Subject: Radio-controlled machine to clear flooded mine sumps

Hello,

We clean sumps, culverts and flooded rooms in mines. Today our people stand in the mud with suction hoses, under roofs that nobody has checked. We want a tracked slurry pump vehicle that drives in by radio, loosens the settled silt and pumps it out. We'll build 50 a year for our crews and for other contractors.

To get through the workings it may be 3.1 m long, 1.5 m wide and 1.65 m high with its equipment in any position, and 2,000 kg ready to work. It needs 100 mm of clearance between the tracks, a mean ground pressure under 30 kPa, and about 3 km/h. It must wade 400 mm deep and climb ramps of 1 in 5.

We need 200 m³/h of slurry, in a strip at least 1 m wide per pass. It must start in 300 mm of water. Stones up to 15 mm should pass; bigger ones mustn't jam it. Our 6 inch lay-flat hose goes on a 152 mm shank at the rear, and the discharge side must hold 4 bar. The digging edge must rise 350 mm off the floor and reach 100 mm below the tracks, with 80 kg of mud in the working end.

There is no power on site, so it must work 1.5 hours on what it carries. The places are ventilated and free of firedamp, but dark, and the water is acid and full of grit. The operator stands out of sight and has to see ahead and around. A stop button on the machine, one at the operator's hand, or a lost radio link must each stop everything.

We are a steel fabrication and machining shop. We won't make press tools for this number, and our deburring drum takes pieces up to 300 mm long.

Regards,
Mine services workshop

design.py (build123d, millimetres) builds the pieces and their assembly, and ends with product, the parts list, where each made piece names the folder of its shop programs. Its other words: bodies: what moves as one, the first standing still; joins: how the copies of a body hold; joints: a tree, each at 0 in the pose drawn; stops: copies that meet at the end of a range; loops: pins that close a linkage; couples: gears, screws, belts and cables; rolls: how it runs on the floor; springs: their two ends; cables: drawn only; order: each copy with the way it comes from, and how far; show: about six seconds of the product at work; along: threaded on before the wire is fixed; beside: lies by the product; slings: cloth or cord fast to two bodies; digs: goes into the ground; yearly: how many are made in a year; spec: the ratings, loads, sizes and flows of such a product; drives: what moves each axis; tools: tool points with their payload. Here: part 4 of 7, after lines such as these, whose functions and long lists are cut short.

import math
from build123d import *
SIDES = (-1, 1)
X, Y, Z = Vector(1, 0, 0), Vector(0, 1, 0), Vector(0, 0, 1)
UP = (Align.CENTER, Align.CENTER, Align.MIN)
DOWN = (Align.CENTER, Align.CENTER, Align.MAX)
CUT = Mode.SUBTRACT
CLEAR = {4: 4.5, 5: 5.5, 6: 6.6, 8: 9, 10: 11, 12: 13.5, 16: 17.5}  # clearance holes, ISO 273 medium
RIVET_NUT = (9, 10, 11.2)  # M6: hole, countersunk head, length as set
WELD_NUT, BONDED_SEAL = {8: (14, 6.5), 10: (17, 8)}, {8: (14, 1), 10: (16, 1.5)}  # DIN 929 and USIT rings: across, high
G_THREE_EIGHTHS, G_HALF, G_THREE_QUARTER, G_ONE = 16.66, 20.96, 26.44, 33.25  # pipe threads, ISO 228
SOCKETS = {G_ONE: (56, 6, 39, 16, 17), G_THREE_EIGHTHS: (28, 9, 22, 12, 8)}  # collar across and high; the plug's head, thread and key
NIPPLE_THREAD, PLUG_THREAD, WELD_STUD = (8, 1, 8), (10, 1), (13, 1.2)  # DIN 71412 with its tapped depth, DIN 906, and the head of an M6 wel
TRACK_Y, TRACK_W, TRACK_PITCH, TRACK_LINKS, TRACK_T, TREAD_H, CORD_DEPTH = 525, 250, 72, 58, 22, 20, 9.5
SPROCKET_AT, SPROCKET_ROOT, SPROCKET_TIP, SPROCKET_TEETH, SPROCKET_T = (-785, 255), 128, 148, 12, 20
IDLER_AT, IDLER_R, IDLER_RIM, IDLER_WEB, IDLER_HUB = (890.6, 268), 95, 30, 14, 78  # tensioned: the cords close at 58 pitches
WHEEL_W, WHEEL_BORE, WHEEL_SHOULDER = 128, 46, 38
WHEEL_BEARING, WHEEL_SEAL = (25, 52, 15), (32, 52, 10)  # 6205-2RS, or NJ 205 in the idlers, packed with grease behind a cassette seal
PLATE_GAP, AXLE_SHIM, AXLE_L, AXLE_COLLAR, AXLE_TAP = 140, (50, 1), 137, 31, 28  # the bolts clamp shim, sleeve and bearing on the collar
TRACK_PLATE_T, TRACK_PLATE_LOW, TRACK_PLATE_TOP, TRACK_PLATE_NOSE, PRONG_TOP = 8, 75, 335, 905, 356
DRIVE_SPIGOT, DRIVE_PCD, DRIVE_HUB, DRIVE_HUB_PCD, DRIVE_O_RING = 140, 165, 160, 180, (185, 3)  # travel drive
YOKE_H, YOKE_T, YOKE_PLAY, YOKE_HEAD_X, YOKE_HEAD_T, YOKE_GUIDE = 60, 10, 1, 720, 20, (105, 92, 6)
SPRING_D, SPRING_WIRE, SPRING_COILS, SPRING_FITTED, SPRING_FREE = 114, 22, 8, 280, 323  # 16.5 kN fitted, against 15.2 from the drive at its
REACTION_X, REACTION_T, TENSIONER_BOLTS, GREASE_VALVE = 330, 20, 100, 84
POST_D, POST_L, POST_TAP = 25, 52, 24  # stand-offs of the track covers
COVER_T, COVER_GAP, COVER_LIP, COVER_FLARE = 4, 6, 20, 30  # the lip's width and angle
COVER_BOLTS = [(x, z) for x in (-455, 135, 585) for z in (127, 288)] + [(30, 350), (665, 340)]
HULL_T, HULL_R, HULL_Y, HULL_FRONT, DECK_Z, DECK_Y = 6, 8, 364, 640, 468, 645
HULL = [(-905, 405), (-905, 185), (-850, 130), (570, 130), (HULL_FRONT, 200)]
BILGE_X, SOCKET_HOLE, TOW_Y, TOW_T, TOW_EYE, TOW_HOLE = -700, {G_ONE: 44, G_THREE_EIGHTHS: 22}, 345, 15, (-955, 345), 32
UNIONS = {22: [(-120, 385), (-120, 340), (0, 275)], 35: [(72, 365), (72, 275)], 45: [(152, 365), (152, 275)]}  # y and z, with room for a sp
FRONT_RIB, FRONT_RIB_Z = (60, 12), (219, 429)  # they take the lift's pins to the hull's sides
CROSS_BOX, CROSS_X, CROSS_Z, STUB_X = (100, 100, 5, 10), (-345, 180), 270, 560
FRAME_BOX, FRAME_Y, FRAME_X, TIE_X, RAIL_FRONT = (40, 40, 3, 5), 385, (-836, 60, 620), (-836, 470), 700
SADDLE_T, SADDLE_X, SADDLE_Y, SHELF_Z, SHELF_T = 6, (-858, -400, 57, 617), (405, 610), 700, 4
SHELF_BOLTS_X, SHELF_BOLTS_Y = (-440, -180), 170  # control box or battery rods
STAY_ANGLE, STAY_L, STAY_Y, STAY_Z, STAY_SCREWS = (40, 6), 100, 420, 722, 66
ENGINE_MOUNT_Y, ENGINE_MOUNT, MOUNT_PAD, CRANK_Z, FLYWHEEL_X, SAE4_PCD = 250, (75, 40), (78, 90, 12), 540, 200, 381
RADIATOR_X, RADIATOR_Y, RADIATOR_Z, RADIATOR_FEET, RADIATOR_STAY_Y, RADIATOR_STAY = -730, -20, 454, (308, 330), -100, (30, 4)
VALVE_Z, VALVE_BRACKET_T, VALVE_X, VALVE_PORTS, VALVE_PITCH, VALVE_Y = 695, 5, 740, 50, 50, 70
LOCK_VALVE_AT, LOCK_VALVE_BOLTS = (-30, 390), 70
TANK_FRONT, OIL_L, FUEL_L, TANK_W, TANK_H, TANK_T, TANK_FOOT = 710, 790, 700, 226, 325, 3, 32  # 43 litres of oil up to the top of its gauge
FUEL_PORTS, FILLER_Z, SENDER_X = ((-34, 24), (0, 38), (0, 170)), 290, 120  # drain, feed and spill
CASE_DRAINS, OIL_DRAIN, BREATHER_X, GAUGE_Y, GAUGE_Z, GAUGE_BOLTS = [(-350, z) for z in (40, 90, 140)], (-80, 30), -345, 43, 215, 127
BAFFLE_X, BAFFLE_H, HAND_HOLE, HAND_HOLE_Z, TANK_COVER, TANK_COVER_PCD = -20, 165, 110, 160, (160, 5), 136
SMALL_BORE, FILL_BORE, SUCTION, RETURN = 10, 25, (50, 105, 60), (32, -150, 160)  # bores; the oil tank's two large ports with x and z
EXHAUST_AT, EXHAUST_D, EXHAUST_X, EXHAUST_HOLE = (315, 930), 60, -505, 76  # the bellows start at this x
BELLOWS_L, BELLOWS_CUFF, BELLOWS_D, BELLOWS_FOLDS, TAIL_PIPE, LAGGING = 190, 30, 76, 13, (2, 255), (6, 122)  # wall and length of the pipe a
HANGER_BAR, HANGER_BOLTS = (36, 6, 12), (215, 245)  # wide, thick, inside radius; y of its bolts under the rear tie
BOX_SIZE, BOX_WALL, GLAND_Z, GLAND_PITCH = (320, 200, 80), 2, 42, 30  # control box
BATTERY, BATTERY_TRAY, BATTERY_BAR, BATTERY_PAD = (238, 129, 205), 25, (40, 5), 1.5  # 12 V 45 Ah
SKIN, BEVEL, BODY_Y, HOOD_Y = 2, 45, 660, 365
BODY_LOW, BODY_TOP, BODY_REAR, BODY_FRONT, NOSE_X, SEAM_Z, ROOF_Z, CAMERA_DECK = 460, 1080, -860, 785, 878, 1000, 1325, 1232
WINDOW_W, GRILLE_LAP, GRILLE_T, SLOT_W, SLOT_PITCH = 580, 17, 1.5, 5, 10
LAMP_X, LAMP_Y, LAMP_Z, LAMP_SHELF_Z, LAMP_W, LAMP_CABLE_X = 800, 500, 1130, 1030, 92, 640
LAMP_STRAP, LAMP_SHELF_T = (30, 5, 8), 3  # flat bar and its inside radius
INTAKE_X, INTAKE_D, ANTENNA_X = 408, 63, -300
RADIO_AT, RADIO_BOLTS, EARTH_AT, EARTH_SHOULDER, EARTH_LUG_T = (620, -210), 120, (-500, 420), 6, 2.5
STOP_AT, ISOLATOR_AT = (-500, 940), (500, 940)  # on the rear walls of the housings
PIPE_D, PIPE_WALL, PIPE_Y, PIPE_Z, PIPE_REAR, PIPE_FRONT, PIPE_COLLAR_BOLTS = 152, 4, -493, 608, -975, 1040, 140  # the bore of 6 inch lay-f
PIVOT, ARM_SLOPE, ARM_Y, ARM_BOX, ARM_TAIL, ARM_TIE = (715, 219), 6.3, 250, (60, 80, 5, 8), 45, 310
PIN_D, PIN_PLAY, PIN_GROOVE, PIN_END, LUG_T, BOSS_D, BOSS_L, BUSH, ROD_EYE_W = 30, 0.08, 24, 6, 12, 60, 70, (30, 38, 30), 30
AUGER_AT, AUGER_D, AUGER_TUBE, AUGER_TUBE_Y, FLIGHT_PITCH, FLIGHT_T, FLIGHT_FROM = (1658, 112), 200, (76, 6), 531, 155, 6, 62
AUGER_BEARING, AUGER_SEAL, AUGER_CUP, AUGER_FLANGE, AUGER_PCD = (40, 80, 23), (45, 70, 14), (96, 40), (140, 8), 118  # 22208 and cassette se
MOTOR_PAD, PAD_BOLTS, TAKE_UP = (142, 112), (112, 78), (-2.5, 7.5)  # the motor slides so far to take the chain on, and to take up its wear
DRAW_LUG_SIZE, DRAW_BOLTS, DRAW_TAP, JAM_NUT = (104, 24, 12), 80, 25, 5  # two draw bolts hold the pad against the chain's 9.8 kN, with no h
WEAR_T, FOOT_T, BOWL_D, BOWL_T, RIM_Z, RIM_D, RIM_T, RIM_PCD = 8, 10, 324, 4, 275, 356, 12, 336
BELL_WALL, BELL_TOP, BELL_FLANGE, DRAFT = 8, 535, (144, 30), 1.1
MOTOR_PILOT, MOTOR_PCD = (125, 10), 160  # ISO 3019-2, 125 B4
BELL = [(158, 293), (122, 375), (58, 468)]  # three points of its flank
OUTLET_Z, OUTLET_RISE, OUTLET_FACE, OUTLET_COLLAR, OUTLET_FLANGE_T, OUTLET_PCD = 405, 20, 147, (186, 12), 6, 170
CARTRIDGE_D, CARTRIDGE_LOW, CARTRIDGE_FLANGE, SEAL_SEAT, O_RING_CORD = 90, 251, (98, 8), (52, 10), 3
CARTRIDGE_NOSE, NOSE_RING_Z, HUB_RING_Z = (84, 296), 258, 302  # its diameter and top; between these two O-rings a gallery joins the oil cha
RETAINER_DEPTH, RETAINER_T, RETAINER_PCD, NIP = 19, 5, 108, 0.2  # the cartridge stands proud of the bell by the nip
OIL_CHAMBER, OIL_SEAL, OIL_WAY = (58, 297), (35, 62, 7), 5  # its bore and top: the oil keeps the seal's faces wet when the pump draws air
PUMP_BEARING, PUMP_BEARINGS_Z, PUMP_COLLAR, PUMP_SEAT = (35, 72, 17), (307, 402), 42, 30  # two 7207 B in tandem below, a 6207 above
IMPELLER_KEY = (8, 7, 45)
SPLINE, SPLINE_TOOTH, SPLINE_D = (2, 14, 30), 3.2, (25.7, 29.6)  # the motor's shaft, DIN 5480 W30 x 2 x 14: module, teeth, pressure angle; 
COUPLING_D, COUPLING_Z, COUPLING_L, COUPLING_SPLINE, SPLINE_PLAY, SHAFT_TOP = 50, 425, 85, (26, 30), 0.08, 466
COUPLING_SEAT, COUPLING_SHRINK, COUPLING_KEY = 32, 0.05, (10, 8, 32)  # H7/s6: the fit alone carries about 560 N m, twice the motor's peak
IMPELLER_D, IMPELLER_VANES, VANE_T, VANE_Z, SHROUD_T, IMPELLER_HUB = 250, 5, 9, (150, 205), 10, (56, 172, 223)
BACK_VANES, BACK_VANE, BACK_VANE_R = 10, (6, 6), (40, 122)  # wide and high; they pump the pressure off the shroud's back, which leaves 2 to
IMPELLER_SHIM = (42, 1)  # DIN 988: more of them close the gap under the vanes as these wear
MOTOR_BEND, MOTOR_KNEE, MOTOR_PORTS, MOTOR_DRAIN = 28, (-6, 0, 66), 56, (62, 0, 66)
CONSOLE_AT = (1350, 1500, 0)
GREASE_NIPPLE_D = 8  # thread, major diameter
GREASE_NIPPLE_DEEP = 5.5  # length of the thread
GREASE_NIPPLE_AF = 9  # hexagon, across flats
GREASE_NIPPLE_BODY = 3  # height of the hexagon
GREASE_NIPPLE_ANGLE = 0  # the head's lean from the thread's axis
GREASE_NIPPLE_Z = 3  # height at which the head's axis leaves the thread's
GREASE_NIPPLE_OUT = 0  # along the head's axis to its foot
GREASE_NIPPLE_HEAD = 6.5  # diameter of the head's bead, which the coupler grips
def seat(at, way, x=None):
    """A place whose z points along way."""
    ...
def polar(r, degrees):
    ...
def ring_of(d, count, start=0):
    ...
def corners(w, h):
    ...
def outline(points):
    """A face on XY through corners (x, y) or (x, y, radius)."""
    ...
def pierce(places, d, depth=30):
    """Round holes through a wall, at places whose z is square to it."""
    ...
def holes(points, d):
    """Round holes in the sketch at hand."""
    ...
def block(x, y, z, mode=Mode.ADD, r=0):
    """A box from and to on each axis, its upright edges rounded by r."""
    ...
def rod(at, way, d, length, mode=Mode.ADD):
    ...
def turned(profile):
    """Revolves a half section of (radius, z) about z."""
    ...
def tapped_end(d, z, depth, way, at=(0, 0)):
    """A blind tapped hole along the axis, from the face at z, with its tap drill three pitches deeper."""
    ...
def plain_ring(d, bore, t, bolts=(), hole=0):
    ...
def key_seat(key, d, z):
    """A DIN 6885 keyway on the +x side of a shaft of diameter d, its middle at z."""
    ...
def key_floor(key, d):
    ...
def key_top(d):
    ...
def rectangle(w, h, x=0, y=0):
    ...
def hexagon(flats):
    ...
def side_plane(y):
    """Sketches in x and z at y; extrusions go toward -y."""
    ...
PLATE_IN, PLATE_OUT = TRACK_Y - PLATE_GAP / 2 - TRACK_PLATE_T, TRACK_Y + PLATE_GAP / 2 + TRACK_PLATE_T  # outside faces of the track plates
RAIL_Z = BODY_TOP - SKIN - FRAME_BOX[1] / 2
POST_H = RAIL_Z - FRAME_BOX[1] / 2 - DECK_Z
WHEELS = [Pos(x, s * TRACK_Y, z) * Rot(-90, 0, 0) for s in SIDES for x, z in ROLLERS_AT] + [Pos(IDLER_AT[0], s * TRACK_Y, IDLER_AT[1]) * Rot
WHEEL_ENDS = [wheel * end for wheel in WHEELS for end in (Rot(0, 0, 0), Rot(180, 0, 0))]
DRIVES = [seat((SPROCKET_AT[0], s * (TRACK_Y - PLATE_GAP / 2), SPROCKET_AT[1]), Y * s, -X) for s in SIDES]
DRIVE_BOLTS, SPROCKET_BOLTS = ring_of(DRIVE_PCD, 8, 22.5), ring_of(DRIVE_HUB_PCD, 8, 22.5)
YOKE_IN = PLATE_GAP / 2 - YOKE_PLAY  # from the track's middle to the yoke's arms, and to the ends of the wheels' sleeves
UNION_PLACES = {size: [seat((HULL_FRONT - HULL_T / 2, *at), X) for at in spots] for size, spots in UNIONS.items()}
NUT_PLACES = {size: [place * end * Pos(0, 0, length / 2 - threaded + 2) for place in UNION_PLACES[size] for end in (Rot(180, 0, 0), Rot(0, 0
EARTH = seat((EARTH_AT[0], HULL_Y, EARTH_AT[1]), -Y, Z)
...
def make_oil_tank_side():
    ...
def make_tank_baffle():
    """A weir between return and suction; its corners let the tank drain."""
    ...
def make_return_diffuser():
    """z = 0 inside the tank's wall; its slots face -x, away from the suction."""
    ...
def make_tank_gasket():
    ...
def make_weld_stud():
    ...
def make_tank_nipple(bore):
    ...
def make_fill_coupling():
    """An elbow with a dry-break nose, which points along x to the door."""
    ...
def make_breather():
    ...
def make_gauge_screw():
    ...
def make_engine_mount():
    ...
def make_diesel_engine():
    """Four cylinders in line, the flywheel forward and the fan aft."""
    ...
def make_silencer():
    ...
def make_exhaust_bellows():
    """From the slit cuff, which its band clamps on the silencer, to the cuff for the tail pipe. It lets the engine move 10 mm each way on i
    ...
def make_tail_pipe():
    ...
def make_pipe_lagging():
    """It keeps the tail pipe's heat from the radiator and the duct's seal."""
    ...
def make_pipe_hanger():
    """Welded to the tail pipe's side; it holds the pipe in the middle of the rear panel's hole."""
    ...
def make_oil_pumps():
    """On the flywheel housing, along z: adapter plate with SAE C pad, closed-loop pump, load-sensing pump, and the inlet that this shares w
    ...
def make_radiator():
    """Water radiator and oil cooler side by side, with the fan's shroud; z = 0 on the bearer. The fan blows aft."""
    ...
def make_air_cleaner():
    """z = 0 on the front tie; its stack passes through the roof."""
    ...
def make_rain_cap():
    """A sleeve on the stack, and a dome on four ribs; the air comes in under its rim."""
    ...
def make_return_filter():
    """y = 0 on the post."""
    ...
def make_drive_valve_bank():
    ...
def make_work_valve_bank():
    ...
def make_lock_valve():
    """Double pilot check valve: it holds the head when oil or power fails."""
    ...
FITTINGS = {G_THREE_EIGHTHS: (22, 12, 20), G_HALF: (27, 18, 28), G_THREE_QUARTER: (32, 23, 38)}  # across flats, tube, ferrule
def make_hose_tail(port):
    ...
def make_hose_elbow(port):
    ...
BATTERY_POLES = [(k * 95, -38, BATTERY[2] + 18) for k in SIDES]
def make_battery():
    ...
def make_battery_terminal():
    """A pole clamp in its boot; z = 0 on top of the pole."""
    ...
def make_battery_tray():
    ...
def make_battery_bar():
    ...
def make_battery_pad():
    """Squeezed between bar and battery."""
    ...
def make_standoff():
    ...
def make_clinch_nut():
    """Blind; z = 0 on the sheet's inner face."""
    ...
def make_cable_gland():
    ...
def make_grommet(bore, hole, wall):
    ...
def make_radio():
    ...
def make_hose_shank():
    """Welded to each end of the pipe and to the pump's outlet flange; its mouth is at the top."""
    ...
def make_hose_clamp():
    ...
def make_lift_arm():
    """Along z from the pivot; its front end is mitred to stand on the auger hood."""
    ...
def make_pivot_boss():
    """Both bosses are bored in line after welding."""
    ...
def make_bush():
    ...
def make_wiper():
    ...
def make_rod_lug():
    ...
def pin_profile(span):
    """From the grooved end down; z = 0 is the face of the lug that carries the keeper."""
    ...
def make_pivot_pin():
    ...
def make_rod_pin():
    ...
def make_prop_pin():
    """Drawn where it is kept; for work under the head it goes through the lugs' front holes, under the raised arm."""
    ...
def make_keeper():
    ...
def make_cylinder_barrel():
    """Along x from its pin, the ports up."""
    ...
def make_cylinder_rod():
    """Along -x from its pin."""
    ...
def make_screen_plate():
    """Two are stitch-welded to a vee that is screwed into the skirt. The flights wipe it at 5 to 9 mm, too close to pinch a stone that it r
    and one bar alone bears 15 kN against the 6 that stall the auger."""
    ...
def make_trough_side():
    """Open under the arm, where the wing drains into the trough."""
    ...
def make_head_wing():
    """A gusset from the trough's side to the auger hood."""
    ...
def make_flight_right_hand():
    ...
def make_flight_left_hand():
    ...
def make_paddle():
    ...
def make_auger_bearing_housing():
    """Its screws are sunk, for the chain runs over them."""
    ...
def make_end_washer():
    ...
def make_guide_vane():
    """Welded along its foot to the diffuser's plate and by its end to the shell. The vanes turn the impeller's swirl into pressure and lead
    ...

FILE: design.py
def make_bowl_rib():
    with BuildPart() as rib:
        with BuildSketch(Plane.XZ):
            add(outline([(BOWL_D / 2, 0), (BOWL_D / 2 + 11, 0), (RIM_D / 2 - 2, BOWL_H), (BOWL_D / 2, BOWL_H)]))
        extrude(amount=3, both=True)
    return rib.part


def bell_cone(wall, low, high):
    """The bell's flank and neck about z, from low to high; with wall, the room inside."""
    flank = [(r - wall * k, z - wall * j) for (r, z), k, j in zip(BELL, (1, 0.9, 0.8), (0, 0.45, 0.6))]
    neck = CARTRIDGE_D / 2 - 3 if wall else BELL[2][0]
    with BuildPart(mode=Mode.PRIVATE) as cone:
        with BuildSketch(Plane.XZ):
            with BuildLine():
                ThreePointArc(*flank)
                Polyline(flank[2], *([(neck, flank[2][1] + 9)] if wall else []), (neck, high), (0, high), (0, low), (flank[0][0], low), flank[0])
            make_face()
        revolve(axis=Axis.Z)
    return cone.part


def drafted_disc(place, d, low, high):
    """A cast disc about the place's z. Its faces taper by the draft from the parting, the place's YZ plane."""
    r = d / 2 + 1
    rise = r * math.tan(math.radians(DRAFT))
    with BuildPart(mode=Mode.PRIVATE) as disc:
        with BuildSketch(Plane.XZ):
            add(outline([(-r, low), (0, low - rise), (r, low), (r, high), (0, high + rise), (-r, high)]))
        extrude(amount=r, both=True)
        rod((0, 0, low - r), Z, d, high - low + 2 * r, Mode.INTERSECT)
    return disc.part.moved(place)


def bell_outside():
    """The bell before it is hollowed; flat faces taper from the parting, which is the XZ plane."""
    collar_d, collar_t = OUTLET_COLLAR
    side, t = BELL_FLANGE
    with BuildPart(mode=Mode.PRIVATE) as bell:
        add(bell_cone(0, RIM_Z, BELL_TOP - 1))
        with Locations(OUTLET * Pos(0, 0, 10)):
            Cylinder(PIPE_D / 2, OUTLET_FACE - 12, rotation=(0, 0, 180), align=UP)
        fillet(bell.edges().filter_by(GeomType.BSPLINE) + bell.edges().filter_by_position(Axis.Z, BELL[2][1] - 0.01, BELL[2][1] + 0.01), BELL_WALL)
        add(drafted_disc(OUTLET, collar_d, OUTLET_FACE - collar_t, OUTLET_FACE + 1.5))
        fillet(bell.edges(Select.NEW), 3)
        turned([(0, RIM_Z), (RIM_D / 2, RIM_Z), (RIM_D / 2, RIM_Z + RIM_T), (0, RIM_Z + RIM_T)])
        with BuildSketch(Plane.XZ):
            add(outline(rectangle(side + 2, t + 6, 0, BELL_TOP - t / 2 + 2)))
        extrude(amount=side / 2, both=True, taper=DRAFT)
        block((-side, side), (-side, side), (BELL_TOP, BELL_TOP + 10), CUT)
    return bell.part


def bell_room(past):
    """What the core forms, running past the bell's three mouths."""
    with BuildPart(mode=Mode.PRIVATE) as room:
        add(bell_cone(BELL_WALL, RIM_Z - past, BELL_TOP + past))
        with Locations(OUTLET * Pos(0, 0, 22)):
            Cylinder(PIPE_D / 2 - BELL_WALL, OUTLET_FACE - 22 + past, align=UP)
    return room.part


BELL_MOUTHS = [(MOTOR_PILOT[0], BELL_TOP), (CARTRIDGE_D, CARTRIDGE_SEAT)]
RETAINER_TAP = 12


def make_pump_bell():
    """The slurry runs through it, so it is stainless like the bowl and the pipe: cast 316 (CF8M), solution-annealed, blasted and left bare. Its wall is mostly allowance for wear."""
    with BuildPart() as bell:
        add(bell_outside())
        add(bell_room(1), mode=CUT)
        with Locations(OUTLET * Pos(0, 0, OUTLET_FACE)):
            Cylinder(OUTLET_COLLAR[0], 10, align=UP, mode=CUT)
        for d, floor in ((MOTOR_PILOT[0], BELL_TOP - RETAINER_DEPTH), (CARTRIDGE_FLANGE[0] + 0.6, CARTRIDGE_SEAT), (CARTRIDGE_D, BELL[2][1] - 4)):
            rod((0, 0, floor), Z, d, BELL_TOP - floor, CUT)
        for d, z in BELL_MOUTHS:
            with Locations((0, 0, z)):
                Cone(d / 2, d / 2 + 1, 1, align=DOWN, mode=CUT)  # lead-in
        for p in RETAINER_SCREWS:
            tapped_end(5, BELL_TOP - RETAINER_DEPTH, RETAINER_TAP, -1, p)
        pierce([Pos(*p, BELL_TOP - BELL_FLANGE[1] / 2) for p in MOTOR_STUDS], 12, BELL_FLANGE[1] + 4)
        pierce([Pos(*p, RIM_Z + RIM_T / 2) for p in RIM_SCREWS], CLEAR[6], RIM_T)
        pierce([OUTLET * Pos(*p, OUTLET_FACE - OUTLET_COLLAR[1] / 2) for p in OUTLET_SCREWS], 6, OUTLET_COLLAR[1] + 5)
    return bell.part


CARTRIDGE_RINGS = [(CARTRIDGE_NOSE[0], NOSE_RING_Z), (CARTRIDGE_D, HUB_RING_Z), (CARTRIDGE_D, CARTRIDGE_SEAT - 9)]  # land and height
OIL_WAYS_Z = (CARTRIDGE_LOW + SEAL_SEAT[1] + 5, OIL_CHAMBER[1] - 4)


def ring_groove(land, z):
    """Its floor's radius, and its two ends."""
    return land / 2 - 0.03 - O_RING_CORD * 0.78, (z - 2, z + 2)


def cartridge_outside():
    r, nose, flange = CARTRIDGE_D / 2 - 0.03, CARTRIDGE_NOSE[0] / 2 - 0.03, CARTRIDGE_FLANGE[0] / 2
    return [(nose - 1, CARTRIDGE_LOW), (nose, CARTRIDGE_LOW + 2), (nose, CARTRIDGE_NOSE[1]), (r, CARTRIDGE_NOSE[1] + 2), (r, CARTRIDGE_SEAT), (flange, CARTRIDGE_SEAT), (flange, CARTRIDGE_TOP)]


def cartridge_bore():
    """From the top down: the bearings' H7 bore, the seat of the lip seal, the oil chamber, the seat of the mechanical seal."""
    r, lip, (chamber, top), seal, floor = PUMP_BEARING[1] / 2, OIL_SEAL[1] / 2, OIL_CHAMBER, SEAL_SEAT[0] / 2, CARTRIDGE_LOW + SEAL_SEAT[1]
    return [(r + 1, CARTRIDGE_TOP), (r, CARTRIDGE_TOP - 1), (r, PUMP_BEARINGS_Z[0]), (lip + 0.6, PUMP_BEARINGS_Z[0]), (lip, PUMP_BEARINGS_Z[0] - 2), (lip, top), (chamber / 2, top), (chamber / 2, floor + 2),
            (seal - 3, floor + 2), (seal - 3, floor), (seal, floor), (seal, CARTRIDGE_LOW + 1), (seal + 0.6, CARTRIDGE_LOW)]


def make_bearing_cartridge():
    with BuildPart() as cartridge:
        turned(cartridge_outside() + cartridge_bore())
        for land, z in CARTRIDGE_RINGS:
            floor, (low, high) = ring_groove(land, z)
            revolve(outline([(floor, low), (land / 2, low), (land / 2, high), (floor, high)]).moved(Plane.XZ.location), Axis.Z, mode=CUT)
        for z in OIL_WAYS_Z:
            rod((0, 0, z), X, OIL_WAY, CARTRIDGE_D, CUT)
    return cartridge.part


def make_oil_plug():
    with BuildPart() as plug:
        Cylinder(PLUG_THREAD[0] / 2, 8, align=DOWN)
        extrude(hexagon(5), -4, mode=CUT)
    return plug.part


def make_cartridge_retainer():
    """Clamps the cartridge in the bell, and shuts in the bearings' spacer."""
    return plain_ring(MOTOR_PILOT[0] - 1, 64, RETAINER_T, RETAINER_SCREWS, CLEAR[5])


SPACER_TUBE, SPACER_L = (PUMP_BEARING[1] - 0.2, 3.9), CARTRIDGE_TOP - PUMP_BEARINGS_Z[1] - PUMP_BEARING[2] - 0.3


def make_bearing_spacer():
    return round_tube(*SPACER_TUBE, SPACER_L)


IMPELLER_KEY_Z, COUPLING_KEY_Z, COLLAR_Z = sum(IMPELLER_HUB[1:]) / 2 + 1, (COUPLING_Z + SHAFT_TOP) / 2, PUMP_BEARINGS_Z[0] + 2 * PUMP_BEARING[2]


def shaft_profile():
    """From the impeller's end up."""
    seat_r, r, tip, low = PUMP_SEAT / 2 - 0.01, PUMP_BEARING[0] / 2, (COUPLING_SEAT + COUPLING_SHRINK) / 2, IMPELLER_HUB[1] + 1
    return [(seat_r - 1, low), (seat_r, low + 1), (seat_r, SHAFT_SHOULDER), (r - 0.5, SHAFT_SHOULDER), (r, SHAFT_SHOULDER + 1.5), (r, COLLAR_Z),
            (PUMP_COLLAR / 2, COLLAR_Z), (PUMP_COLLAR / 2, PUMP_BEARINGS_Z[1]), (r, PUMP_BEARINGS_Z[1]), (r, COUPLING_Z - 1), (r - 0.5, COUPLING_Z),
            (tip, COUPLING_Z), (tip, SHAFT_TOP - 1), (tip - 1, SHAFT_TOP)]


def spline_section(diameters, tooth):
    """Involute teeth between a root and a tip diameter, so thick on the pitch circle; one lies on x."""
    (module, count, degrees), (root, tip) = SPLINE, (size / 2 for size in diameters)
    pitch, angle = module * count / 2, math.radians(degrees)
    involute = lambda a: math.tan(a) - a
    half = lambda r: math.degrees(tooth / 2 / pitch + involute(angle) - involute(math.acos(pitch * math.cos(angle) / r)))
    radii, edges = (root, (root + tip) / 2, tip), []
    for k in range(count):
        at, step = 360 * k / count, 360 / count
        edges += [Edge.make_three_point_arc(*[polar(r, at - half(r)) for r in radii]), Edge.make_three_point_arc(*[polar(tip, at + s * half(tip)) for s in (-1, 0, 1)]),
                  Edge.make_three_point_arc(*[polar(r, at + half(r)) for r in radii[::-1]]), Edge.make_three_point_arc(*[polar(root, a) for a in (at + half(root), at + step / 2, at + step - half(root))])]
    return Face(Wire(edges))


def make_pump_shaft():
    low = shaft_profile()[0][1]
    with BuildPart() as shaft:
        turned([(0, low), *shaft_profile(), (0, SHAFT_TOP)])
        tapped_end(12, low, 28, 1)
        key_seat(IMPELLER_KEY, PUMP_SEAT, IMPELLER_KEY_Z)
        key_seat(COUPLING_KEY, COUPLING_SEAT, COUPLING_KEY_Z)
    return shaft.part


def keyed_bore(d, key, low, high):
    rod((0, 0, low), Z, d, high - low, CUT)
    block((0, key_top(d)), (-key[0] / 2, key[0] / 2), (low, high), CUT)


def make_coupling():
    """Shrunk and keyed on the pump's shaft. Its hardened spline, packed with grease, takes the motor's shaft and their misalignment; the flanks bear 26 MPa at the motor's peak."""
    r = COUPLING_D / 2
    with BuildPart() as hub:
        turned([(0, 0), (r - 1, 0), (r, 1), (r, COUPLING_L - 1), (r - 1, COUPLING_L), (0, COUPLING_L)])
        extrude(spline_section(COUPLING_SPLINE, SPLINE_TOOTH + SPLINE_PLAY), COUPLING_L, dir=Z, mode=CUT)
        keyed_bore(COUPLING_SEAT, COUPLING_KEY, 0, SHAFT_TOP - COUPLING_Z + 2)
    return hub.part


def impeller_blank():
    """Back shroud with its back vanes, hub and backward-swept vanes, open toward the wear plate; it turns clockwise seen from the motor."""
    hub, low, top = IMPELLER_HUB
    spine = [polar(r, a) for r, a in ((50, 0), (88, 42), (IMPELLER_D / 2 - VANE_T / 2 - 2.5, 84))]
    with BuildPart(mode=Mode.PRIVATE) as impeller:
        turned([(0, low), (hub / 2, low), (hub / 2, VANE_Z[1], 6), (IMPELLER_D / 2, VANE_Z[1]), (IMPELLER_D / 2, VANE_Z[1] + SHROUD_T), (hub / 2, VANE_Z[1] + SHROUD_T, 6), (hub / 2, top), (0, top)])
        with BuildSketch(Plane.XY.offset(VANE_Z[0])):
            with PolarLocations(0, IMPELLER_VANES):
                SlotArc(Edge.make_three_point_arc(*spine), VANE_T)
        extrude(amount=VANE_Z[1] - VANE_Z[0])
        shroud = impeller.faces().filter_by(Plane.XY).filter_by_position(Axis.Z, VANE_Z[1], VANE_Z[1])[0]
        fillet([edge for wire in shroud.inner_wires() for edge in wire.edges() if len(wire.edges()) > 1], 2)
        with BuildSketch(Plane.XY.offset(VANE_Z[1] + SHROUD_T)):
            with PolarLocations(sum(BACK_VANE_R) / 2, BACK_VANES, 180 / BACK_VANES):
                SlotOverall(BACK_VANE_R[1] - BACK_VANE_R[0], BACK_VANE[0])
        extrude(amount=BACK_VANE[1])
        back = impeller.faces().filter_by(Plane.XY).filter_by_position(Axis.Z, VANE_Z[1] + SHROUD_T, VANE_Z[1] + SHROUD_T)[0]
        fillet([edge for wire in back.inner_wires() for edge in wire.edges() if len(wire.edges()) > 1], 1.5)
    return impeller.part


def make_impeller():
    with BuildPart() as impeller:
        add(impeller_blank())
        keyed_bore(PUMP_SEAT, IMPELLER_KEY, *IMPELLER_HUB[1:])
    return impeller.part


def make_impeller_shim():
    return plain_ring(IMPELLER_SHIM[0], PUMP_SEAT + 0.1, IMPELLER_SHIM[1])


def make_seal_seat():
    return round_tube(SEAL_SEAT[0], 7.5, SEAL_SEAT[1])


def make_seal_head():
    """Bellows, spring and silicon carbide face, between the impeller's hub and the seat."""
    r, h = PUMP_BEARING[0] / 2, CARTRIDGE_LOW - SHAFT_SHOULDER
    with BuildPart() as head:
        turned([(r, 0), (26, 0), (26, 4), (24, 4), (24, h - 10), (26, h - 10), (26, h - 4), (23, h - 4), (23, h), (r + 1, h), (r + 1, h - 10), (r, h - 10)])
    return head.part


def make_pump_motor_case():
    """Bent-axis piston motor: its flange on z = 0, its barrel leaning toward +x."""
    side = BELL_FLANGE[0]
    with BuildPart() as motor:
        with BuildSketch():
            RectangleRounded(side, side, 12)
            holes(MOTOR_STUDS, CLEAR[12])
        extrude(amount=20)
        turned([(0, -MOTOR_PILOT[1]), (MOTOR_PILOT[0] / 2 - 0.03, -MOTOR_PILOT[1]), (MOTOR_PILOT[0] / 2 - 0.03, 0), (55, 0), (55, 45), (0, 45)])
        with Locations(MOTOR_KNEE):
            Sphere(54)
        with Locations(MOTOR_HEAD * Pos(0, 0, -124)):
            Cone(52, 46, 80, align=UP)
        with BuildSketch(Plane(MOTOR_HEAD)):
            RectangleRounded(94, 104, 26)
        extrude(amount=-48)
        with Locations(MOTOR_HEAD):
            with Locations(*corners(66, 76)):
                Cylinder(7, 6, align=UP)  # heads of the port plate's screws
        rod(MOTOR_DRAIN, -X, 28, 30)  # case drain
        rod(MOTOR_DRAIN, -X, G_THREE_EIGHTHS, 15, CUT)
        rod((0, 0, -MOTOR_PILOT[1]), Z, 40.1, 50, CUT)
        pierce(PUMP_PORTS, G_THREE_QUARTER, 28)
    return motor.part


def make_pump_motor_shaft():
    end, shoulder = SHAFT_TOP + 4 - BELL_TOP, COUPLING_Z + COUPLING_L + 0.5 - BELL_TOP
    with BuildPart() as shaft:
        rod((0, 0, shoulder), Z, 40, 41.9 - shoulder)
        extrude(spline_section(SPLINE_D, SPLINE_TOOTH).moved(Pos(0, 0, end)), shoulder - end, dir=Z)
    return shaft.part


# ---- Radio console: a bought unit, facing -y ----

CONSOLE_TOP = 120
CONSOLE_SCREEN = Pos(0, 112, 315) * Rot(80, 0, 0)
CONSOLE_DISPLAY = Pos(0, 66, 158) * Rot(60, 0, 0)
CONSOLE_SCREWS = [seat((k * x, 86, z), -Y) for k in SIDES for x, z in ((54, 216), (102, 216), (100, 200))]


def make_console_case():
    tablet = make_tablet().moved(CONSOLE_SCREEN)
    with BuildPart() as case:
        with BuildSketch():
            RectangleRounded(230, 130, 30)
        with BuildSketch(Plane.XY.offset(70)):
            RectangleRounded(300, 190, 45)
        loft()
        block((-150, 150), (-95, 95), (70, CONSOLE_TOP), r=45)
        block((-154, 154), (-99, 99), (84, 92), r=49)  # the seam of its two shells
        with BuildSketch(Plane.YZ):  # hood of the status display
            add(outline([(44, CONSOLE_TOP), (95, CONSOLE_TOP), (95, 192), (85.6, 192)]))
        extrude(amount=62, both=True)
        with BuildSketch(Plane(CONSOLE_DISPLAY)):  # its rim
            RectangleRounded(122, 74, 8)
            RectangleRounded(112, 64, 4, mode=CUT)
        extrude(amount=3, both=True)
        for k in SIDES:
            with BuildLine():  # guard handle
                FilletPolyline((k * 60, -86, 112), (k * 128, -86, 140), (k * 186, -30, 175), (k * 152, 84, 186), (k * 55, 90, 180), radius=24)
            with BuildSketch(Plane((k * 60, -86, 112), z_dir=(k * 68, 0, 28))):
                Circle(8.5)
            sweep()
        with BuildSketch(side_plane(98)):  # the tablet's bracket
            add(outline([(-112, 100), (-88, 100), (-88, 205, 16), (88, 205, 16), (88, 100), (112, 100), (112, 228), (-112, 228)]))
        extrude(amount=12)
        add(tablet, mode=CUT)
    return case.part


def make_console_screw():
    with BuildPart() as screw:
        turned([(0, 0), (3.5, 0), (3.5, 2.2, 1.5), (0, 2.2)])
        extrude(hexagon(2.5).moved(Pos(0, 0, 1)), 2, mode=CUT)
    return screw.part


def make_console_face():
    with BuildPart() as face:
        block((-136, 136), (-74, 42), (CONSOLE_TOP, CONSOLE_TOP + 2), r=26)
    return face.part


def make_joystick():
    with BuildPart() as stick:
        turned([(0, 0), (29, 0), (29, 6), (22, 9), (25, 14), (17, 18), (20, 23), (11, 27), (9, 34), (10, 56), (13, 62), (12, 70, 4), (0, 71)])
        block((-30, 30), (-30, 30), (0, 3), r=6)  # its flange, on four screws
        for p in corners(49, 49):
            rod((*p, 3), Z, 6, 2)
    return stick.part


def make_toggle():
    with BuildPart() as toggle:
        turned([(0, 0), (8, 0), (8, 5), (3, 8), (4, 22, 2), (0, 22)])
    return toggle.part


def make_console_stop():
    with BuildPart() as button:
        turned([(0, 0), (14, 0), (14, 14), (20, 16), (20, 28, 6), (0, 30)])
    return button.part


def make_console_display():
    with BuildPart() as display:
        Box(70, 48, 1, align=UP)
    return display.part


def make_tablet():
    with BuildPart() as tablet:
        block((-145, 145), (-90, 92), (-16, 2), r=10)
        block((-136, 136), (-83, 87), (0, 2), CUT, r=5)  # the rim stands over the glass
        block((-18, 18), (90, 96), (-12, 0), r=2)  # the cradle's latch
        for y in (-50, 50):
            block((144, 147), (y - 18, y + 18), (-12, -2), r=1)  # port covers
        for x, y in corners(264, 158):
            block((x - 19, x + 19), (y - 16 + 5, y + 16 + 5), (-19, 3), r=8)  # corner bumpers
    return tablet.part


def make_tablet_screen():
    with BuildPart() as screen:
        Box(217, 140, 1, align=UP)
    return screen.part


# ---- Standard parts ----

HEXAGON = {5: (8, 3.5, 4.7), 6: (10, 4, 5.2), 8: (13, 5.3, 6.8), 10: (16, 6.4, 8.4), 12: (18, 7.5, 10.8), 20: (30, 12.5, 18)}  # across flats, head, nut
NYLON_NUT = {5: 6.2, 6: 7, 8: 9.2, 12: 14.4, 20: 24}  # whole height
BUTTON = {4: (7.6, 2.2, 2.5), 5: (9.5, 2.75, 3), 6: (10.5, 3.3, 4)}  # head across, high, key


def make_hex_bolt(d, length):
    flats, head, _ = HEXAGON[d]
    with BuildPart() as bolt:
        with BuildSketch():
            RegularPolygon(flats / 2, 6, major_radius=False)
        extrude(amount=head)
        Cylinder(d / 2, length, align=DOWN)
    return bolt.part


def make_button_screw(d, length):
    across, head, key = BUTTON[d]
    with BuildPart() as screw:
        turned([(0, -length), (d / 2, -length), (d / 2, 0), (across / 2, 0), (across / 2, head * 0.15), (across * 0.4, head * 0.65), (key * 0.62, head), (0, head)])
        with BuildSketch(Plane.XY.offset(head)):
            RegularPolygon(key / 2, 6, major_radius=False)
        extrude(amount=-head * 0.6, mode=CUT)
    return screw.part


def make_cap_screw(d, length):
    with BuildPart() as screw:
        turned([(0, -length), (d / 2, -length), (d / 2, 0), (d * 0.75 + 0.5, 0), (d * 0.75 + 0.5, d * 0.9), (d * 0.75, d), (0, d)])
        with BuildSketch(Plane.XY.offset(d)):
            RegularPolygon(d * 5 / 12, 6, major_radius=False)
        extrude(amount=-d * 0.55, mode=CUT)
    return screw.part


def make_sunk_screw(d, length):
    """ISO 10642."""
    head = 1.12 * d
    with BuildPart() as screw:
        turned([(0, -length), (d / 2, -length), (d / 2, d / 2 - head), (head, 0), (0, 0)])
        extrude(hexagon(d * 5 / 8), -d * 0.4, mode=CUT)
    return screw.part

def make_grease_nipple_nipple():
    lean = math.radians(GREASE_NIPPLE_ANGLE)
    along = (math.sin(lean), 0, math.cos(lean))
    with BuildPart() as nipple:
        Cylinder(GREASE_NIPPLE_D / 2, GREASE_NIPPLE_DEEP, align=(Align.CENTER, Align.CENTER, Align.MAX))
        chamfer(nipple.edges().group_by(Axis.Z)[0], 0.6)
        with BuildSketch():
            RegularPolygon(GREASE_NIPPLE_AF / 2, 6, major_radius=False, rotation=30)  # a flat faces +x
        extrude(amount=GREASE_NIPPLE_BODY)
        with BuildSketch(Plane(origin=(0, 0, GREASE_NIPPLE_Z), x_dir=(along[2], 0, -along[0]), z_dir=(0, -1, 0))):  # half the head
            f = GREASE_NIPPLE_OUT
            Polygon((0, 0), (3, 0), (3, f), (2.45, f + 1.4), (2.45, f + 2.8), (GREASE_NIPPLE_HEAD / 2, f + 3.8), (GREASE_NIPPLE_HEAD / 2, f + 4.9), (1.6, f + 7.5), (0, f + 7.5), align=None)
        revolve(axis=Axis((0, 0, GREASE_NIPPLE_Z), along))
        with Locations(Plane(origin=(0, 0, GREASE_NIPPLE_Z), x_dir=(along[2], 0, -along[0]), z_dir=along).offset(GREASE_NIPPLE_OUT + 7.5)):
            Cylinder(1, 1, mode=Mode.SUBTRACT)
            with Locations((0, 0, -0.9)):
                Sphere(0.9)  # the ball that closes it
        with Locations((0, 0, -GREASE_NIPPLE_DEEP)):
            Cylinder(1.25, GREASE_NIPPLE_DEEP + GREASE_NIPPLE_Z, align=(Align.CENTER, Align.CENTER, Align.MIN), mode=Mode.SUBTRACT)
    return nipple.part


def make_nut(d, flats=None, height=None):
    with BuildPart() as nut:
        with BuildSketch():
            RegularPolygon((flats or HEXAGON[d][0]) / 2, 6, major_radius=False)
            Circle(d / 2, mode=CUT)
        extrude(amount=height or HEXAGON[d][2])
    return nut.part


def make_lock_nut(d):
    """ISO 7040, with a nylon insert."""
    flats, _, high = HEXAGON[d]
    with BuildPart() as nut:
        add(make_nut(d))
        turned([(d / 2, high), (flats * 0.47, high), (flats * 0.4, NYLON_NUT[d]), (d / 2, NYLON_NUT[d])])
    return nut.part


def make_rivet_nut():
    hole, head, length = RIVET_NUT
    with BuildPart() as nut:
        turned([(3.6, 0), (head / 2, 0), (hole / 2, (hole - head) / 2), (hole / 2, -length), (3, -length), (3, -4.7), (3.6, -4.7)])
    return nut.part


def make_bonded_seal(d):
    across, high = BONDED_SEAL[d]
    return round_tube(across, (across - d - 0.7) / 2, high)


def make_threaded_rod(d, length):
    with BuildPart() as part:
        Cylinder(d / 2, length, align=DOWN)
    return part.part


def make_inner_ring(size):
    bore, outside, width = size
    return round_tube(bore + (outside - bore) * 0.32, (outside - bore) * 0.16, width)


def make_outer_ring(size):
    """With its balls or rollers, which lie a little deep."""
    bore, outside, width = size
    inner, land = bore / 2 + (outside - bore) * 0.16 + 0.03, outside / 2 - (outside - bore) * 0.16
    with BuildPart() as ring:
        turned([(inner, 0.3), (land, 0.3), (land, 0), (outside / 2, 0), (outside / 2, width), (land, width), (land, width - 0.3), (inner, width - 0.3)])
    return ring.part


def make_lip_seal(size):
    bore, outside, width = size
    with BuildPart() as seal:
        turned([(bore / 2, 1), (bore / 2 + 2, 1), (bore / 2 + 2, width - 2), (outside / 2 - 2, width - 2), (outside / 2 - 2, 0), (outside / 2, 0), (outside / 2, width), (bore / 2 + 0.6, width), (bore / 2, 2.5)])
    return seal.part


def make_cassette_seal(size):
    """A cup whose lip runs on a sleeve of its own; on the mud side the sleeve's flange forms a labyrinth with the cup."""
    r, rim, width = size[0] / 2, size[1] / 2, size[2]
    with BuildPart() as seal:
        turned([(rim, 0), (rim, width), (rim - 1.5, width), (rim - 1.5, 1.5), (r + 4, 1.5), (r + 1, 4), (r + 1, width - 1), (rim - 2.5, width - 1), (rim - 2.5, width),
                (r, width), (r, 1), (r + 1, 1), (r + 1, 2.5), (r + 3.5, 0)])
    return seal.part


def make_key(key):
    with BuildPart() as part:
        with BuildSketch():
            SlotOverall(key[2], key[0])
        extrude(amount=key[1])
    return part.part


def make_face_ring(size):
    bore, cord = size
    with BuildPart() as ring:
        Torus((bore + cord) / 2, cord / 2)
    return ring.part


def make_o_ring(land):
    """Stretched into its groove in a land of this diameter."""
    with BuildPart() as ring:
        Torus(land / 2 - O_RING_CORD * 0.39, O_RING_CORD / 2)
    return ring.part


def key_place(key, d, z):
    return seat((key_floor(key, d), 0, z), X, Z)


if __name__ == "__main__":
    across, lengthwise = (lambda x, y, z: seat((x, y, z), -Y, X)), (lambda x, y, z: seat((x, y, z), X, Y))  # for tubes along z
    flat_on = lambda s, y, z: Pos(0, s * y, z) * Rot(90 - 90 * s, 0, 0)  # a flat piece drawn for the left, turned over for the right
    m6x16, m6x20, m6x70, m8x16, m8x20, m8x25 = (make_hex_bolt(d, length) for d, length in ((6, 16), (6, 20), (6, 70), (8, 16), (8, 20), (8, 25)))
    m10x20, m10x25, m10x30, m12x25, m12x30, m12x35 = (make_hex_bolt(d, length) for d, length in ((10, 20), (10, 25), (10, 30), (12, 25), (12, 30), (12, 35)))
    m4x8, m4x12, m4x16, m5x8, m5x10, m5x12, m5x16 = (make_button_screw(d, length) for d, length in ((4, 8), (4, 12), (4, 16), (5, 8), (5, 10), (5, 12), (5, 16)))
    m6x12, skin_screw, outlet_screw, sunk_screw, washer10 = make_button_screw(6, 12), make_button_screw(6, 16), make_cap_screw(6, 20), make_sunk_screw(8, 25), plain_ring(20, 10.5, 2)
    nut5, nut6, nut8, nut12, nut20 = (make_lock_nut(d) for d in (5, 6, 8, 12, 20))
    rivet_nut, clinch_nut, weld_nut8, weld_nut10, seal8, seal10 = make_rivet_nut(), make_clinch_nut(), make_nut(8, *WELD_NUT[8]), make_nut(10, *WELD_NUT[10]), make_bonded_seal(8), make_bonded_seal(10)
    front_rib, mount_pad, trim, door_pad, shank, terminal = make_front_rib(), make_mount_pad(), make_edge_trim(), make_door_pad(), make_hose_shank(), make_battery_terminal()
    post, cross, stub_tube, sleeve_tube = make_cover_post(), make_cross_tube(), make_front_stub(), make_drive_sleeve()
    inner_plate, outer_plate, reaction, lug = make_inner_track_plate(), make_outer_track_plate(), make_reaction_plate(), make_hinge_lug()
    rear_post, middle_post, front_post, rail, saddle, shelf, stay = make_rear_post(), make_middle_post(), make_front_post(), make_frame_rail(), make_saddle(), make_shelf(), make_housing_stay()
    roller, idler, axle, idler_axle, sleeve, wheel_seal = make_roller(), make_idler(), make_wheel_axle(), make_idler_axle(), make_seal_sleeve(), make_cassette_seal(WHEEL_SEAL)
    wheel_inner, wheel_outer, shim, guide, drive_ring = make_inner_ring(WHEEL_BEARING), make_outer_ring(WHEEL_BEARING), make_axle_shim(), make_yoke_guide(), make_face_ring(DRIVE_O_RING)
    unions, union_nuts, tow_eye, stud, seam_strap = {size: make_union(size) for size in UNIONS}, {size: make_union_nut(size) for size in UNIONS}, make_tow_eye(), make_weld_stud(), make_seam_strap()
    yoke_arm, yoke_head, spring, tensioner = make_yoke_arm(), make_yoke_head(), make_recoil_spring(), make_grease_tensioner()
    drive_case, drive_hub, sprocket, track = make_travel_drive_case(), make_travel_drive_hub(), make_track_sprocket(), make_rubber_track()
    sprocket_screw, mount, tray = make_cap_screw(10, 35), make_engine_mount(), make_battery_tray()
    (small_tail, large_tail), (barrel_elbow, small_elbow, large_elbow) = [make_hose_tail(port) for port in (G_HALF, G_THREE_QUARTER)], [make_hose_elbow(port) for port in FITTINGS]
    fuel_side, nipple, filler, gauge_screw, top_socket = make_tank_side(), make_tank_nipple(SMALL_BORE), make_fill_coupling(), make_gauge_screw(), weld_socket(G_ONE, TANK_T)
    drain_socket, drain_plug, grease_nipple, wiper, vane = weld_socket(G_THREE_EIGHTHS, TANK_T), screw_plug(G_THREE_EIGHTHS), make_grease_nipple_nipple(), make_wiper(), make_guide_vane()
    battery, bar, pad, standoff, gland, nut16 = make_battery(), make_battery_bar(), make_battery_pad(), make_standoff(), make_cable_gland(), make_nut(16, 22, 5)
    side_grille, step, door, strike = make_side_grille(), make_step_facet(), make_door(), make_door_strike()
    frame_leaf, door_leaf, latch, spindle, nut20_thin, nut22 = make_hinge_frame_leaf(), make_hinge_door_leaf(), make_latch_body(), make_latch_spindle(), make_nut(20, 27, 5), make_nut(22, 28, 5)
    lamp_shelf, lamp_strap, lamp, glass, grommet, lens = make_lamp_shelf(), make_lamp_strap(), make_lamp_body(), make_lamp_glass(), make_grommet(8, 14, SKIN), make_camera_lens()
    arm, boss, bush, rod_lug, pivot_pin, rod_pin, prop_pin, keeper = make_lift_arm(), make_pivot_boss(), make_bush(), make_rod_lug(), make_pivot_pin(), make_rod_pin(), make_prop_pin(), make_keeper()
    barrel, piston, trough_side, wing, screen_plate, screen_screw = make_cylinder_barrel(), make_cylinder_rod(), make_trough_side(), make_head_wing(), make_screen_plate(), make_sunk_screw(8, 20)
    right_flight, left_flight, paddle, cup = make_flight_right_hand(), make_flight_left_hand(), make_paddle(), make_auger_bearing_housing()
    auger_inner, auger_outer, auger_seal = make_inner_ring(AUGER_BEARING), make_outer_ring(AUGER_BEARING), make_cassette_seal(AUGER_SEAL)
    draw_bolt, jam_nut, oil_plug, cartridge_ring = make_hex_bolt(10, 40), make_nut(10, height=JAM_NUT), make_oil_plug(), make_o_ring(CARTRIDGE_D)
    washer, rib, clamp, stick, toggle, tongue, console_screw = make_end_washer(), make_bowl_rib(), make_hose_clamp(), make_joystick(), make_toggle(), make_latch_tongue(), make_console_screw()
    pump_inner, pump_outer, m6x25, motor_stud = make_inner_ring(PUMP_BEARING), make_outer_ring(PUMP_BEARING), make_cap_screw(6, 25), make_threaded_rod(12, 60)

    stub_y, post_z = (PLATE_IN + HULL_Y + HULL_T) / 2, DECK_Z + POST_H / 2
    tensioners = [seat((REACTION_X, s * TRACK_Y, IDLER_AT[1]), X, Y * s) for s in SIDES]
    spring_z = YOKE_HEAD_X - REACTION_X - SPRING_FITTED
    oil, fuel, chain_case = *TANKS, Pos(0, -CASE_FACE, 0)
    drains = [oil * OIL_SOCKET] + [chain_case * place for place in CASE_SOCKETS]
    batteries, bar_z, battery_rod = [Pos(x, TRACK_Y, SHELF_Z) for x in SHELF_BOLTS_X], SKIN + BATTERY[2] + 0.8 * BATTERY_PAD, make_threaded_rod(8, 240)
    lamps = [seat((LAMP_X, s * LAMP_Y, LAMP_Z), X, Y) for s in SIDES]
    switches = [seat((BODY_REAR, *at), -X) for at in (STOP_AT, ISOLATOR_AT)]
    poles = [place * Pos(0, 0, SKIN) * Pos(*pole) for place in batteries for pole in BATTERY_POLES]
    shelf_bolts = [Pos(x, y - TRACK_Y, SHELF_Z + BOX_WALL) for x, y in SHELF_BOLTS]
    plate_bolts = [seat((x, -CUP_Y[-1], z), -Y) for x, z in PLATE_BOLTS]
    pad_bolts = [AUGER_MOTOR * Pos(*p) * FLIP for p in corners(*PAD_BOLTS)]
    strap_z, bilge = LAMP_SHELF_Z + LAMP_SHELF_T, Pos(BILGE_X, 0, HULL[2][1])
    hubs = [AUGER * Pos(0, 0, CHAIN_Y), AUGER_MOTOR * Pos(0, 0, MOTOR_SHAFT_L + 1)]
    shaft_ends = hubs + [seat((AUGER_AT[0], BEARING_FACE[1], AUGER_AT[1]), Y)]
    auger_bearings = [seat((AUGER_AT[0], s * (BEARING_FACE[s] - AUGER_BEARING[2]), AUGER_AT[1]), Y * s) for s in SIDES]
    pin_ends = [place * Pos(0, 0, pin_profile(0)[0][1]) for place in PIVOT_PINS + ROD_PINS]
    outlet, motor_face, console = PUMP * OUTLET * Pos(0, 0, OUTLET_FACE), PUMP * Pos(0, 0, BELL_TOP), Pos(*CONSOLE_AT) * Rot(0, 0, 20)
    behind_grille = BEHIND * Pos(0, 0, GRILLE_T)

    assembly = Compound(children=[
        make_hull_floor(),  # Hull floor-1
        make_hull_side_right(),  # Hull side right-1
        make_hull_side_left(),  # Hull side left-1
        *[Pos(HULL_FRONT - HULL_T - FRONT_RIB[0] / 2, 0, z) * front_rib for z in FRONT_RIB_Z],  # Front rib
        bilge * make_bilge_socket(),  # Bilge socket-1
        bilge * FLIP * Pos(0, 0, SOCKETS[G_ONE][1]) * make_bilge_plug(),  # Bilge plug-1
        *[place * unions[22] for place in UNION_PLACES[22]],  # Small union
        *[place * unions[35] for place in UNION_PLACES[35]],  # Medium union
        *[place * unions[45] for place in UNION_PLACES[45]],  # Large union
        *[place * union_nuts[22] for place in NUT_PLACES[22]],  # Small union nut
        *[place * union_nuts[35] for place in NUT_PLACES[35]],  # Medium union nut
        *[place * union_nuts[45] for place in NUT_PLACES[45]],  # Large union nut
        *[Pos(0, s * TOW_Y, 0) * tow_eye for s in SIDES],  # Tow eye
        EARTH * make_earth_stud(),  # Earth stud-1
        EARTH * Pos(0, 0, EARTH_SHOULDER) * make_earth_lug(),  # Earth lug-1
        EARTH * Pos(0, 0, EARTH_SHOULDER + EARTH_LUG_T) * nut8,  # Earth nut-1
        *[seat((x + SADDLE_T / 2, PIPE_Y, PIPE_Z), -X) * trim for x in SADDLE_X[2:]],  # Edge trim
        *[across(x, 0, CROSS_Z) * cross for x in CROSS_X],  # Cross tube
        *[Pos(*p, CROSS_Z + CROSS_BOX[1] / 2) * mount_pad for p in ENGINE_FEET],  # Mount pad
        *[across(STUB_X, s * stub_y, CROSS_Z) * stub_tube for s in SIDES],  # Front stub
        *[seat((SPROCKET_AT[0], s * (HULL_Y + HULL_T), SPROCKET_AT[1]), Y * s) * sleeve_tube for s in SIDES],  # Drive sleeve
        *[Pos(0, s * (PLATE_IN + TRACK_PLATE_T / 2), 0) * inner_plate for s in SIDES],  # Inner track plate
        *[Pos(0, s * (PLATE_OUT - TRACK_PLATE_T / 2), 0) * outer_plate for s in SIDES],  # Outer track plate
        *[place * reaction for place in tensioners],  # Reaction plate
        *[seat((x, s * PLATE_OUT, z), Y * s) * post for s in SIDES for x, z in COVER_BOLTS],  # Cover post
        *[Pos(0, s * (ARM_Y + k * (LUG_OUT - LUG_T / 2)), 0) * lug for s in SIDES for k in SIDES],  # Hinge lug
        *[Pos(FRAME_X[0], s * FRAME_Y, post_z) * rear_post for s in SIDES],  # Rear post
        *[Pos(FRAME_X[1], s * FRAME_Y, post_z) * Rot(0, 0, 90 + 90 * s) * middle_post for s in SIDES],  # Middle post
        *[Pos(FRAME_X[2], s * FRAME_Y, post_z) * Rot(0, 0, 90 + 90 * s) * front_post for s in SIDES],  # Front post
        *[lengthwise(RAIL_X, s * FRAME_Y, RAIL_Z) * rail for s in SIDES],  # Frame rail
        across(TIE_X[0], 0, RAIL_Z) * make_rear_tie(),  # Rear tie-1
        across(TIE_X[1], 0, RAIL_Z) * make_front_tie(),  # Front tie-1
        across(RADIATOR_X, 0, RADIATOR_Z - FRAME_BOX[1] / 2) * make_radiator_bearer(),  # Radiator bearer-1
        *[seat((x + SADDLE_T / 2, 0, 0), X * s, Y * s) * saddle for s in SIDES for x in SADDLE_X],  # Saddle
        *[flat_on(s, TRACK_Y, SHELF_Z - SHELF_T / 2) * shelf for s in SIDES],  # Shelf
        *[seat((BODY_FRONT - SKIN, s * STAY_Y, SHELF_Z), Y, -X) * stay for s in SIDES],  # Housing stay
        make_valve_bracket(),  # Valve bracket-1
        *[seat((x, s * TRACK_Y + y, SHELF_Z - SHELF_T), -Z) * weld_nut8 for s, spots in zip(SIDES, SHELF_NUTS) for x, y in spots],  # Shelf nut
        *[seat((*p, VALVE_Z - VALVE_BRACKET_T), -Z) * weld_nut8 for s in SIDES for p in BANK_BOLTS[s]],  # Valve nut
        *[place * rivet_nut for places in RIVET_NUTS.values() for place in places],  # Rivet nut

        *[place * roller for place in WHEELS[:10]],  # Roller
        *[place * idler for place in WHEELS[10:]],  # Idler
        *[place * axle for place in WHEELS[:10]],  # Wheel axle
        *[place * idler_axle for place in WHEELS[10:]],  # Idler axle
        *[end * Pos(0, 0, WHEEL_SHOULDER) * wheel_inner for end in WHEEL_ENDS[:20]],  # Wheel bearing inner
        *[end * Pos(0, 0, WHEEL_SHOULDER) * wheel_outer for end in WHEEL_ENDS[:20]],  # Wheel bearing outer
        *[end * Pos(0, 0, WHEEL_SHOULDER) * wheel_inner for end in WHEEL_ENDS[20:]],  # Idler bearing inner
        *[end * Pos(0, 0, WHEEL_SHOULDER) * wheel_outer for end in WHEEL_ENDS[20:]],  # Idler bearing outer
        *[end * Pos(0, 0, YOKE_IN - SLEEVE_L) * sleeve for end in WHEEL_ENDS],  # Seal sleeve
        *[end * Pos(0, 0, WHEEL_W / 2 - WHEEL_SEAL[2]) * wheel_seal for end in WHEEL_ENDS],  # Wheel seal
        *[end * Pos(0, 0, YOKE_IN) * shim for end in WHEEL_ENDS[:20]],  # Axle shim
        *[end * Pos(0, 0, PLATE_OUT - TRACK_Y if k < 20 else YOKE_IN + YOKE_T + YOKE_GUIDE[2]) * m12x35 for k, end in enumerate(WHEEL_ENDS)],  # Axle bolt
        *[Pos(IDLER_AT[0], s * TRACK_Y + k * (YOKE_IN + YOKE_T / 2), IDLER_AT[1]) * yoke_arm for s in SIDES for k in SIDES],  # Yoke arm
        *[Pos(IDLER_AT[0], s * TRACK_Y + k * (YOKE_IN + YOKE_T + YOKE_GUIDE[2] / 2), IDLER_AT[1]) * guide for s in SIDES for k in SIDES],  # Yoke guide
        *[place * Pos(0, 0, YOKE_HEAD_X - REACTION_X) * yoke_head for place in tensioners],  # Yoke head
        *[place * tensioner for place in tensioners],  # Grease tensioner
        *[place * Pos(k * TENSIONER_BOLTS / 2, 0, -REACTION_T) * FLIP * m10x30 for place in tensioners for k in SIDES],  # Tensioner bolt
        *[place * Pos(0, 0, spring_z) * spring for place in tensioners],  # Recoil spring
        *[place * Pos(0, 0, YOKE_HEAD_X + YOKE_HEAD_T - REACTION_X) * nut20 for place in tensioners],  # Recoil nut
        *[place * drive_case for place in DRIVES],  # Travel drive case
        *[place * drive_hub for place in DRIVES],  # Travel drive hub
        *[place * Pos(0, 0, 0.39 * DRIVE_O_RING[1]) * drive_ring for place in DRIVES],  # Drive O-ring
        *[place * Pos(*p, -TRACK_PLATE_T) * FLIP * m10x25 for place in DRIVES for p in DRIVE_BOLTS],  # Drive bolt
        *[place * Pos(0, 0, (PLATE_GAP - SPROCKET_T) / 2) * sprocket for place in DRIVES],  # Track sprocket
        *[place * Pos(*p, (PLATE_GAP + SPROCKET_T) / 2) * sprocket_screw for place in DRIVES for p in SPROCKET_BOLTS],  # Sprocket screw
        *[across(0, s * TRACK_Y, 0) * track for s in SIDES],  # Rubber track
        Pos(0, -(PLATE_OUT + POST_L + COVER_T), 0) * make_track_cover_right(),  # Track cover right-1
        Pos(0, PLATE_OUT + POST_L + COVER_T, 0) * make_track_cover_left(),  # Track cover left-1
        *[seat((x, s * (PLATE_OUT + POST_L + COVER_T), z), Y * s) * m10x20 for s in SIDES for x, z in COVER_BOLTS],  # Cover bolt

        *[Pos(*p, ENGINE_FOOT_Z - ENGINE_MOUNT[1]) * mount for p in ENGINE_FEET],  # Engine mount
        make_diesel_engine(),  # Diesel engine-1
        make_silencer(),  # Silencer-1
        seat((EXHAUST_X, *EXHAUST_AT), -X) * make_exhaust_bellows(),  # Exhaust bellows-1
        seat((EXHAUST_X - BELLOWS_L + 20, *EXHAUST_AT), -X) * make_tail_pipe(),  # Tail pipe-1
        seat((EXHAUST_X - BELLOWS_L, *EXHAUST_AT), -X) * make_pipe_lagging(),  # Pipe lagging-1
        Pos(TIE_X[0], 0, 0) * make_pipe_hanger(),  # Pipe hanger-1
        *[seat((TIE_X[0], y, FRAME_UNDER - HANGER_BAR[1]), -Z) * m6x16 for y in HANGER_BOLTS],  # Hanger bolt
        *[Pos(*p, ENGINE_FOOT_Z + 12) * m12x25 for p in ENGINE_FEET],  # Engine bolt

        FLYWHEEL * make_oil_pumps(),  # Oil pumps-1
        *[FLYWHEEL * Pos(*p, 12) * m10x30 for p in ring_of(SAE4_PCD, 6, 0)],  # Flywheel bolt
        Pos(RADIATOR_X, RADIATOR_Y, RADIATOR_Z) * make_radiator(),  # Radiator-1
        *[Pos(RADIATOR_X, y, RADIATOR_Z + 6) * m6x20 for y in RADIATOR_BOLTS],  # Radiator bolt
        Pos((RADIATOR_X + TIE_X[0]) / 2, RADIATOR_STAY_Y, FRAME_UNDER) * make_radiator_stay(),  # Radiator stay-1
        *[place * m6x16 for place in (seat((TIE_X[0], RADIATOR_STAY_Y, FRAME_UNDER - RADIATOR_STAY[1]), -Z), Pos(RADIATOR_X, RADIATOR_STAY_Y, FRAME_UNDER))],  # Stay bolt
        Pos(TIE_X[1], 0, FRAME_TOP) * make_air_cleaner(),  # Air cleaner-1
        Pos(INTAKE_X, 0, ROOF_Z + 4) * make_rain_cap(),  # Rain cap-1
        RADIO * make_radio(),  # Radio-1
        *[Pos(TIE_X[1], y, FRAME_TOP + 5) * m6x16 for y in CLEANER_BOLTS],  # Tie bolt
        Pos(FRAME_X[1], -HOOD_Y, 0) * make_return_filter(),  # Return filter-1
        *[seat((FRAME_X[1], 6 - HOOD_Y, z), Y) * m6x20 for z in FILTER_BOLTS],  # Filter bolt
        make_drive_valve_bank(),  # Drive valve bank-1
        make_work_valve_bank(),  # Work valve bank-1
        *[Pos(*p, VALVE_Z + 12) * m8x25 for s in SIDES for p in BANK_BOLTS[s]],  # Valve bolt
        *[Pos(*p) * small_tail for p in BANK_PORTS],  # Hose tail
        *[FLYWHEEL * place * large_tail for place in LOOP_PORTS],  # Large hose tail
        LOCK_VALVE * make_lock_valve(),  # Lock valve-1
        *[LOCK_VALVE * Pos(k * LOCK_VALVE_BOLTS / 2, 0, 60) * m6x70 for k in SIDES],  # Lock valve bolt
        fuel * make_tank_shell(),  # Tank shell-1
        *[fuel * Rot(0, 0, turn) * fuel_side for turn in (180, 0)],  # Tank side
        oil * make_oil_tank_shell(),  # Oil tank shell-1
        oil * make_oil_tank_side(),  # Oil tank side-1
        oil * Rot(0, 0, 180) * make_oil_tank_back(),  # Oil tank back-1
        oil * Pos(BAFFLE_X, 0, 3 * TANK_T) * make_tank_baffle(),  # Tank baffle-1
        oil * RETURN_NIPPLE * Pos(0, 0, -TANK_T) * FLIP * make_return_diffuser(),  # Return diffuser-1
        *[oil * place * nipple for place in DRAIN_NIPPLES] + [fuel * place * nipple for place in FUEL_NIPPLES],  # Tank nipple
        oil * SUCTION_NIPPLE * make_tank_nipple(SUCTION[0]),  # Suction nipple-1
        oil * RETURN_NIPPLE * make_tank_nipple(RETURN[0]),  # Return nipple-1
        *[tank * seat((-length / 2, 0, FILLER_Z), -X, Y * s) * filler for s, tank, length in zip(SIDES, TANKS, TANK_L)],  # Fill coupling
        oil * Pos(BREATHER_X, 0, TANK_H) * make_breather(),  # Breather-1
        *[place * FLIP * drain_socket for place in drains],  # Drain socket
        *[place * Pos(0, 0, SOCKETS[G_THREE_EIGHTHS][1]) * drain_plug for place in drains],  # Drain plug
        *[oil * HAND_COVER * Pos(*p) * stud for p in ring_of(TANK_COVER_PCD, 6)] + [RADIO * Pos(0, k * RADIO_BOLTS / 2) * stud for k in SIDES],  # Weld stud
        oil * HAND_COVER * make_tank_gasket(),  # Tank gasket-1
